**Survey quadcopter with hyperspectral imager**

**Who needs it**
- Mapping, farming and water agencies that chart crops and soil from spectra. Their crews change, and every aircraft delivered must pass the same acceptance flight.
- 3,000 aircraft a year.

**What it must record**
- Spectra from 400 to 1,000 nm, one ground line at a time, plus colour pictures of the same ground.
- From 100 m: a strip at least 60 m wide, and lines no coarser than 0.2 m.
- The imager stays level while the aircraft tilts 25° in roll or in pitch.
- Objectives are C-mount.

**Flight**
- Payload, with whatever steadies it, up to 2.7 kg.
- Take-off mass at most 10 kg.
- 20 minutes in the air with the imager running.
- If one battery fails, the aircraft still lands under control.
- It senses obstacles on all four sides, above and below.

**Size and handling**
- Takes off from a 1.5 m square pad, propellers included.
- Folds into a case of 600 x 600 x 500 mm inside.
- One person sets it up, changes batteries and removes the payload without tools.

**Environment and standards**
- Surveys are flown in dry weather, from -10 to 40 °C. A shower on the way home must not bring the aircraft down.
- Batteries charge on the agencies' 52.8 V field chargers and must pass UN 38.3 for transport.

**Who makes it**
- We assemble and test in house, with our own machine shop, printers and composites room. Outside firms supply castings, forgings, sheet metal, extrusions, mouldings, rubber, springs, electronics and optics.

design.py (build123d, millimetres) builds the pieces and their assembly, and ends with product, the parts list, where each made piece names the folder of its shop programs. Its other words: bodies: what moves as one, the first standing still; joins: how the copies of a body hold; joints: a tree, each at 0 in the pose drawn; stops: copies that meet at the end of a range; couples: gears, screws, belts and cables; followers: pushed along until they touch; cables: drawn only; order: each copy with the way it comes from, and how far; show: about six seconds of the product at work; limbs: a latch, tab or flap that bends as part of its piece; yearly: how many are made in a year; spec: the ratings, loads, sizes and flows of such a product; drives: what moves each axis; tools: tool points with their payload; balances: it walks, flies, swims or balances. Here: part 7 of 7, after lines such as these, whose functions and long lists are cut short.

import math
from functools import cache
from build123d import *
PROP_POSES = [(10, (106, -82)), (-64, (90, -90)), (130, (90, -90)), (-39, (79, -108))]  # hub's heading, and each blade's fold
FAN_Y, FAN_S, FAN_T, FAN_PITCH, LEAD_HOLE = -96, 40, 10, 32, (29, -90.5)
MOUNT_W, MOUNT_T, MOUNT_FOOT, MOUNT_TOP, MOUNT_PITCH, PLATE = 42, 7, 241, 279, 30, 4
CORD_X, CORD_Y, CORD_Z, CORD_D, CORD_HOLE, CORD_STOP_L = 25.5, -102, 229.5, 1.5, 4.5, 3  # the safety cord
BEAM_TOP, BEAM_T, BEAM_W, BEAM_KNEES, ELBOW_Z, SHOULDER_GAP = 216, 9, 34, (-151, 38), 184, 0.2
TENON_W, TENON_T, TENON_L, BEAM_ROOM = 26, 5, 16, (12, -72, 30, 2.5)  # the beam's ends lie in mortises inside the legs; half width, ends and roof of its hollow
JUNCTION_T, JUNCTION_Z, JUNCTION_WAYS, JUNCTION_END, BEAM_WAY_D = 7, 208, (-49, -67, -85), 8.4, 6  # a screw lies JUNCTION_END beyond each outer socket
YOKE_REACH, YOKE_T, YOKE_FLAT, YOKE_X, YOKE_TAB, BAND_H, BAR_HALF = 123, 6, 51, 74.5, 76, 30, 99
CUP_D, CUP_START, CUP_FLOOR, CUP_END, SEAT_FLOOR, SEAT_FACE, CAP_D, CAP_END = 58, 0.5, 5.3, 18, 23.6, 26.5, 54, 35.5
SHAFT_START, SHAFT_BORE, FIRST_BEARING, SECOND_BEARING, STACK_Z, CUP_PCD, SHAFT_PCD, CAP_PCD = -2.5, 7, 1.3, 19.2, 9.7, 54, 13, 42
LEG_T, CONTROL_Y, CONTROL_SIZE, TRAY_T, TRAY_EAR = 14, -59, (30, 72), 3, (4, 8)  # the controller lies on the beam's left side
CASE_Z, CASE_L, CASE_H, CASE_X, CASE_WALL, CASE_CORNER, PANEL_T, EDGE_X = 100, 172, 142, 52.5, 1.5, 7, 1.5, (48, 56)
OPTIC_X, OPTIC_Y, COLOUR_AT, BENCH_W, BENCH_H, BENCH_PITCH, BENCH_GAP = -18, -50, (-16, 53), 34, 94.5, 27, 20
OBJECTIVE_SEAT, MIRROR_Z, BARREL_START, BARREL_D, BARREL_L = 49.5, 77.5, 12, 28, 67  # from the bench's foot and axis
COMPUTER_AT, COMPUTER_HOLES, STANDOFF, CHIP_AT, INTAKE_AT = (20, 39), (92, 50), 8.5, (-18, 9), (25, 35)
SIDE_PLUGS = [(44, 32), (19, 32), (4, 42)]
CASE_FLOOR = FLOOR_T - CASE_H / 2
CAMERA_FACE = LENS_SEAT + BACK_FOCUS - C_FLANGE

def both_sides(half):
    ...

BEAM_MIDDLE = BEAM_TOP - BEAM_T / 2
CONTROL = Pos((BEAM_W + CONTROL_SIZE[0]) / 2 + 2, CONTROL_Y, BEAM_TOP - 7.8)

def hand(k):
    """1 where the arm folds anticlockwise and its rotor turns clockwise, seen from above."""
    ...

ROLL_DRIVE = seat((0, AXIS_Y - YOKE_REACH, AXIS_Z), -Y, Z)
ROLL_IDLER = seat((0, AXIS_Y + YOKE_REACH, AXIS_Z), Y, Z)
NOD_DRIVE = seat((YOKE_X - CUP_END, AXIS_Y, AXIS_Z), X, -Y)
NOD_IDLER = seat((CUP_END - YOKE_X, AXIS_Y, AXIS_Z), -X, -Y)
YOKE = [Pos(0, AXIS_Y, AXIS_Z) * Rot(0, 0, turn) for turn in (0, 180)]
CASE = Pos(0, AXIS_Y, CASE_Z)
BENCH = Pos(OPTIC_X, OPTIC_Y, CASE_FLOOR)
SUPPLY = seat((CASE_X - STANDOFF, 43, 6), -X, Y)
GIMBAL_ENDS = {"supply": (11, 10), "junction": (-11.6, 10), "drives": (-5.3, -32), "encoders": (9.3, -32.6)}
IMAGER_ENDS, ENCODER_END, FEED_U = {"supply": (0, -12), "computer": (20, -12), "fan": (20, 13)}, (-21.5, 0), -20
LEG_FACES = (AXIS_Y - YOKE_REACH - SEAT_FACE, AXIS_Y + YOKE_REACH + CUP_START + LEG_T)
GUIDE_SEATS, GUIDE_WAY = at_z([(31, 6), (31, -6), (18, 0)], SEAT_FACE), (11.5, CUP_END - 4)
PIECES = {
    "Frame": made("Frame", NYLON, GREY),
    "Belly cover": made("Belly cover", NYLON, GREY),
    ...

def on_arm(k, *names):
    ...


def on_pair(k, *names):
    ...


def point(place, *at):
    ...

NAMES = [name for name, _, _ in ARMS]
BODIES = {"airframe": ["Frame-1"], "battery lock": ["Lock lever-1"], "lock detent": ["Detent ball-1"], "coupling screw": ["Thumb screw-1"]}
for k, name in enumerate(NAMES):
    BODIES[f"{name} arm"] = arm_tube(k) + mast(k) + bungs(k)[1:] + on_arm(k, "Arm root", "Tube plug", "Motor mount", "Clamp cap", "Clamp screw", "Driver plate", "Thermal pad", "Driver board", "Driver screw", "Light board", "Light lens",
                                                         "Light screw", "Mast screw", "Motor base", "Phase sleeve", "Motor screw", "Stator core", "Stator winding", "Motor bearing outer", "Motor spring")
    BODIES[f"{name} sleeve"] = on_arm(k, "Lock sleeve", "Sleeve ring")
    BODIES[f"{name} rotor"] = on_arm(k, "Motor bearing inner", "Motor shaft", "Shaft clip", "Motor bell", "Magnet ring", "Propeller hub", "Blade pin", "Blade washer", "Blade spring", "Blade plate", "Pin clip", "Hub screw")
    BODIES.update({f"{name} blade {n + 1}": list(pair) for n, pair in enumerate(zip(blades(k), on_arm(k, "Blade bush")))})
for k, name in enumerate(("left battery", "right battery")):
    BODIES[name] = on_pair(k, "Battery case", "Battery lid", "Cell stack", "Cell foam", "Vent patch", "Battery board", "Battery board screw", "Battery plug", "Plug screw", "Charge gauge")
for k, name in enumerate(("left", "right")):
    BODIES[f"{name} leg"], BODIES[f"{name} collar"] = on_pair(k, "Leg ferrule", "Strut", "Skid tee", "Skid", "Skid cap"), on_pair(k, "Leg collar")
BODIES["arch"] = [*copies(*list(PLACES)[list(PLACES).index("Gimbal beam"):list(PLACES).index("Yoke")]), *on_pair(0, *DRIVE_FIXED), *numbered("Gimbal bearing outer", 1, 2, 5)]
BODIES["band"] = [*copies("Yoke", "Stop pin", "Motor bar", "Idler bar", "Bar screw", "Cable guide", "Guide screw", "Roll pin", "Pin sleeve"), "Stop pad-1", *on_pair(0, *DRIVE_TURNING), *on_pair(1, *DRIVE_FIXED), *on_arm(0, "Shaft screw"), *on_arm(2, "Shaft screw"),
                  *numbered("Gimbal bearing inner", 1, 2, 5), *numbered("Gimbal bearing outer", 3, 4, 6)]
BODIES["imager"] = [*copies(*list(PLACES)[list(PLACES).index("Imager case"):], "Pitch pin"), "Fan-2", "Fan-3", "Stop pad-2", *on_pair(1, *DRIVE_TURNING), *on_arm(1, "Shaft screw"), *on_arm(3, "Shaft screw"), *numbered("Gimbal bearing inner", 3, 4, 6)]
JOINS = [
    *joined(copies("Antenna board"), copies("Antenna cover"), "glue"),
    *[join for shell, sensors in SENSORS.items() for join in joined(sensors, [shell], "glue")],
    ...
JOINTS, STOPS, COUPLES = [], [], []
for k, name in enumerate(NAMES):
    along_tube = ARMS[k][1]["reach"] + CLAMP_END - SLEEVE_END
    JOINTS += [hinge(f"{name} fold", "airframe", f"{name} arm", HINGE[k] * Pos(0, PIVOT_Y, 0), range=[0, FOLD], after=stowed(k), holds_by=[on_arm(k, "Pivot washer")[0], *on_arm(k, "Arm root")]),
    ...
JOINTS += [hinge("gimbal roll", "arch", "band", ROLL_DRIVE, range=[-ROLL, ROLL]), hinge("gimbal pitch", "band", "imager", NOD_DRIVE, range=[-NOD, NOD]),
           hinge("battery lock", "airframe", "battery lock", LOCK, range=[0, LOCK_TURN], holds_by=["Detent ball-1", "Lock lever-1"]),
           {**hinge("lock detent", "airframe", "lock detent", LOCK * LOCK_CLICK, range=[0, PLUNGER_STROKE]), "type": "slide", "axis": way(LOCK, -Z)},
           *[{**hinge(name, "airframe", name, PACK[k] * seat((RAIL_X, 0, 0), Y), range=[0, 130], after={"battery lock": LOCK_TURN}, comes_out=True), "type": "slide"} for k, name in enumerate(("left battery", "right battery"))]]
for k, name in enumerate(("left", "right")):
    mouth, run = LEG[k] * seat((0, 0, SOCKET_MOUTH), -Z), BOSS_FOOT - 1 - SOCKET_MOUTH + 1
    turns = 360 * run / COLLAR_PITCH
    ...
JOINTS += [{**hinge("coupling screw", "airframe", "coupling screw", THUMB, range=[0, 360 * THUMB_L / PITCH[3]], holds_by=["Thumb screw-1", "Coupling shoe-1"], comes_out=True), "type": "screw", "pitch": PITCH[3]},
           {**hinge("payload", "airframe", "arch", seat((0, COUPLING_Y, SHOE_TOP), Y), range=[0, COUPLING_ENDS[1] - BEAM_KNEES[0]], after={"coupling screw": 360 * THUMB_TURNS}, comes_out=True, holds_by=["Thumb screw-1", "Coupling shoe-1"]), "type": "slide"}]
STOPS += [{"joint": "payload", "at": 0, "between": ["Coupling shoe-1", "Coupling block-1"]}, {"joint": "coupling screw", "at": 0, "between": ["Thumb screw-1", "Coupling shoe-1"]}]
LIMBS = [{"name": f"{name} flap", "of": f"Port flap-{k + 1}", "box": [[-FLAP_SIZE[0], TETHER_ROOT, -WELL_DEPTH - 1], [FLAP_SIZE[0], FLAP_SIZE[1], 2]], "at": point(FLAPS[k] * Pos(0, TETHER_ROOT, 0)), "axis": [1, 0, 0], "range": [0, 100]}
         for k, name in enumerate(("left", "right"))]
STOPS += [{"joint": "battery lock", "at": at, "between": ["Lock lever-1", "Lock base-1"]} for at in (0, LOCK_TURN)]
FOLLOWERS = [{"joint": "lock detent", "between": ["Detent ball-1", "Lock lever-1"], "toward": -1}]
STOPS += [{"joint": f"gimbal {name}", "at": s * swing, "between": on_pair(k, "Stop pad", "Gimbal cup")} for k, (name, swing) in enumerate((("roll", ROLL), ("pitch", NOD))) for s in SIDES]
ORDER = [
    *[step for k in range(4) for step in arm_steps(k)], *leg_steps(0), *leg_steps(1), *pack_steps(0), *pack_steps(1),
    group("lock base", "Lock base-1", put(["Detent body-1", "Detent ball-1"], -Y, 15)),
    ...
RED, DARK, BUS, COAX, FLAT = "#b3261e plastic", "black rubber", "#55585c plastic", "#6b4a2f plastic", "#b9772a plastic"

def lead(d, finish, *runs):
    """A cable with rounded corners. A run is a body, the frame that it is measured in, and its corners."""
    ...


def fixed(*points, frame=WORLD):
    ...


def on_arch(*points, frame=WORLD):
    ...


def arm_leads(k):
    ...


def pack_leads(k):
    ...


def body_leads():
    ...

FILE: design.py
def gimbal_leads():
    channel, slot, roof = SEAT_FLOOR - 0.8, 16.6, CAP_END - 2.3
    under, (front, rear), (k0, k1), (half, *_) = BEAM_TOP - BEAM_T, LEG_FACES, BEAM_KNEES, BEAM_ROOM
    socket = lambda o: GIMBAL_ENDS["drives" if o >= 0 else "encoders"]
    winding = lambda o: [(30, o, channel), (21, o, channel - 0.3)]
    encoder = lambda o: [(slot, o, channel), (slot, o, roof), (ENCODER_END[0], o, roof), (ENCODER_END[0], o, SEAT_FACE + 1)]
    shaft = lambda o: [(slot, o, channel), (slot, o, roof), (-o, o, roof), (-o, o, SECOND_BEARING)]
    down = lambda o: (on_arch(*[(socket(o)[0] + o, socket(o)[1] - run, 2.4) for run in (0, 18)], frame=CONTROL),
                      on_arch((BEAM_W / 2 + 4, -118 - o, under - 1.5), (-o, -132 - o, under - 1.2), (-o, k0 + 3, under - 1.2), (-o, front + LEG_T + 1.2, ELBOW_Z)),
                      on_arch((53, o, SEAT_FACE - LEG_T - 1.2), (38, o, channel), frame=ROLL_DRIVE))
    along = lambda o: (on_arch(*shaft(o), frame=ROLL_DRIVE), ("band", ROLL_DRIVE, (-o, o, -YOKE_T - 2)), ("band", YOKE[0], (47, 1.4 + YOKE_T - YOKE_REACH, -o), (YOKE_X - 6.7, -95.5, -o)), ("band", NOD_DRIVE, (72, o, 11.3), (58, o, channel)))
    yield lead(1.1, FLAT, *down(2.4), on_arch(*winding(2.4), frame=ROLL_DRIVE))
    yield lead(1.1, FLAT, *down(-2.4), on_arch(*encoder(-2.4), frame=ROLL_DRIVE))
    yield lead(1.1, FLAT, *down(1.2), *along(1.2), ("band", NOD_DRIVE, *winding(1.2)))
    yield lead(1.1, FLAT, *down(-1.2), *along(-1.2), ("band", NOD_DRIVE, *encoder(-1.2)))
    u, v = IMAGER_ENDS["supply"]
    yield lead(1.1, FLAT, *down(0), *along(0), ("band", NOD_DRIVE, *shaft(0)), ("imager", NOD_DRIVE, (0, 0, -23.5)), ("imager", CASE * SUPPLY, (u, v - 13, 11), (u, v - 13, 2.2), (u, v, 2.2)))
    # The data lead: from the imager's side, along the band, through the roll pin, round the rear leg and in the beam's hollow to the junction block
    (y0, z0), (y1, z1), (y2, z2) = SIDE_PLUGS
    out = -CASE_X - 11.5
    yield lead(3, DARK, ("imager", CASE, (out, y0, z0 + 4.3), (out, y0, z0 + 16), (out, y1, z1 + 16), (out, y1, z1 + 4.3)))
    yield lead(2.4, DARK, ("imager", CASE, (out, y2, z2 + 4.3), (out, y2, z2 + 14), (out - 3, -32, z2 + 14)), ("band", NOD_IDLER, (54, *GUIDE_WAY), (-30, *GUIDE_WAY), (-66, 0, 10.8)),
               ("band", YOKE[1], (YOKE_X - 7.2, -95, 0), (47, -114.5, 0), (0, -111, 0)), on_arch((0, 0, 25), frame=ROLL_IDLER),
               on_arch((21, rear + 4, 132), (21, rear - LEG_T - 3, 158), (0, rear - LEG_T - 2.5, ELBOW_Z), (0, k1 - 4, under - 2), (0, 12, BEAM_MIDDLE - 1.3), (0, JUNCTION_WAYS[0], BEAM_MIDDLE - 1.3), (-half - 8, JUNCTION_WAYS[0], BEAM_MIDDLE - 1.3)))
    x, y = GIMBAL_ENDS["junction"]
    yield lead(1.6, DARK, on_arch((x, y, 2.8), frame=CONTROL), on_arch((half, JUNCTION_WAYS[0], BEAM_MIDDLE + 0.6), (-half, JUNCTION_WAYS[0], BEAM_MIDDLE + 0.9), (-half - 8, JUNCTION_WAYS[0], BEAM_MIDDLE + 0.3)))
    # Behind the block its three sockets are wired together: one takes the aircraft's lead, and two are free for service.
    for a, b in zip(JUNCTION_WAYS, JUNCTION_WAYS[1:]):
        yield lead(1.2, BUS, on_arch(*[(-half - out, y, JUNCTION_Z + 0.5) for out, y in ((8, a - 2), (6.2, a - 2), (6.2, b + 2), (8, b + 2))]))


def imager_leads():
    inside = lambda *points: ("imager", CASE, *points)
    socket, rear, (x, y) = STANDOFF - CASE_X + 8, OPTIC_Y + BARREL_START + CAMERA_FACE + 30, COLOUR_AT
    u, v = IMAGER_ENDS["computer"]
    yield lead(2.4, RED, ("imager", CASE * SUPPLY, (u, v, 2.8), (u, v - 13, 2.8)), inside((10, 57, 55), (socket, 57, 55)))
    yield lead(3, DARK, inside((OPTIC_X, rear, 8), (OPTIC_X, rear + 11, 8), (OPTIC_X, rear + 11, 40), (OPTIC_X, 54, 40), (socket, 54, 40)))
    yield lead(3, DARK, inside((x + 15, y, CASE_FLOOR + 25), (14, y, CASE_FLOOR + 25), (14, y, 27), (socket, y, 27)))
    yield lead(1, FLAT, inside((CASE_X - STANDOFF - 5, 50, 52), (socket, 50, 52)))
    yield lead(1.2, RED, inside((-20, 22, 59), (-20, 47, 59), (socket, 47, 59)))
    yield lead(1.2, RED, ("imager", CASE * SUPPLY, (*IMAGER_ENDS["fan"], 1.6), (*IMAGER_ENDS["fan"], 12)), inside((30, 79, 2), (30, 79, INTAKE_AT[1] - FAN_S / 2)))
    yield lead(2, BUS, inside((8, -77, 24), (8, 46, 36), (socket, 46, 36)))
    for plug in SIDE_PLUGS:
        yield lead(1.2, BUS, inside((-48, *plug), (STANDOFF - CASE_X, *plug)))


def safety_cord():
    """Wire rope from the damper plate through the coupling block: it carries the gimbal if the dampers tear."""
    half = [(CORD_X, MOUNT_FOOT + CORD_STOP_L), (CORD_X, CORD_Z)]
    return lead(CORD_D, "steel", fixed(*[(x, CORD_Y, z) for x, z in both_sides(half)]))


CABLES = [*[c for k in range(4) for c in arm_leads(k)], *pack_leads(0), *pack_leads(1), *body_leads(), *gimbal_leads(), *imager_leads(), safety_cord()]

SHOW = [{"move": {f"{name} blade {n + 1}": -fold for k, name in enumerate(NAMES) for n, fold in enumerate(PROP_POSES[k][1])}, "seconds": 1.2},
        *[{"move": {**{f"{name} rotor": -hand(k) * 720 * (n + 1) for k, name in enumerate(NAMES)}, "gimbal roll": roll, "gimbal pitch": pitch}, "seconds": 1.2, "steady": True}
          for n, (roll, pitch) in enumerate(((25, 0), (-25, 0), (0, 12), (0, -12), (0, 0)))]]

product = {
    "name": "Survey quadcopter with hyperspectral imager",
    "yearly": 3000,
    "pieces": PIECES,
    "bodies": BODIES,
    "joins": JOINS,
    "joints": JOINTS,
    "stops": STOPS,
    "couples": COUPLES,
    "followers": FOLLOWERS,
    "limbs": LIMBS,
    "drives": [*[{"joint": f"{name} rotor", "by": on_arm(k, "Stator core", "Magnet ring"), "rated": 0.8, "peak": 1.6, "speed": 30000} for k, name in enumerate(NAMES)],
               *[{"joint": f"gimbal {name}", "by": on_pair(k, "Gimbal stator", "Gimbal magnet ring"), "rated": 0.17, "peak": 0.25, "speed": 100} for k, name in enumerate(("roll", "pitch"))]],
    "tools": [{"on": "Objective-1", "at": point(CASE * BENCH), "payload_kg": 0}],
    "balances": True,
    "cables": CABLES,
    "order": ORDER,
    "show": SHOW,
    "spec": {"grams": 8900, "volts": 52.8},
}
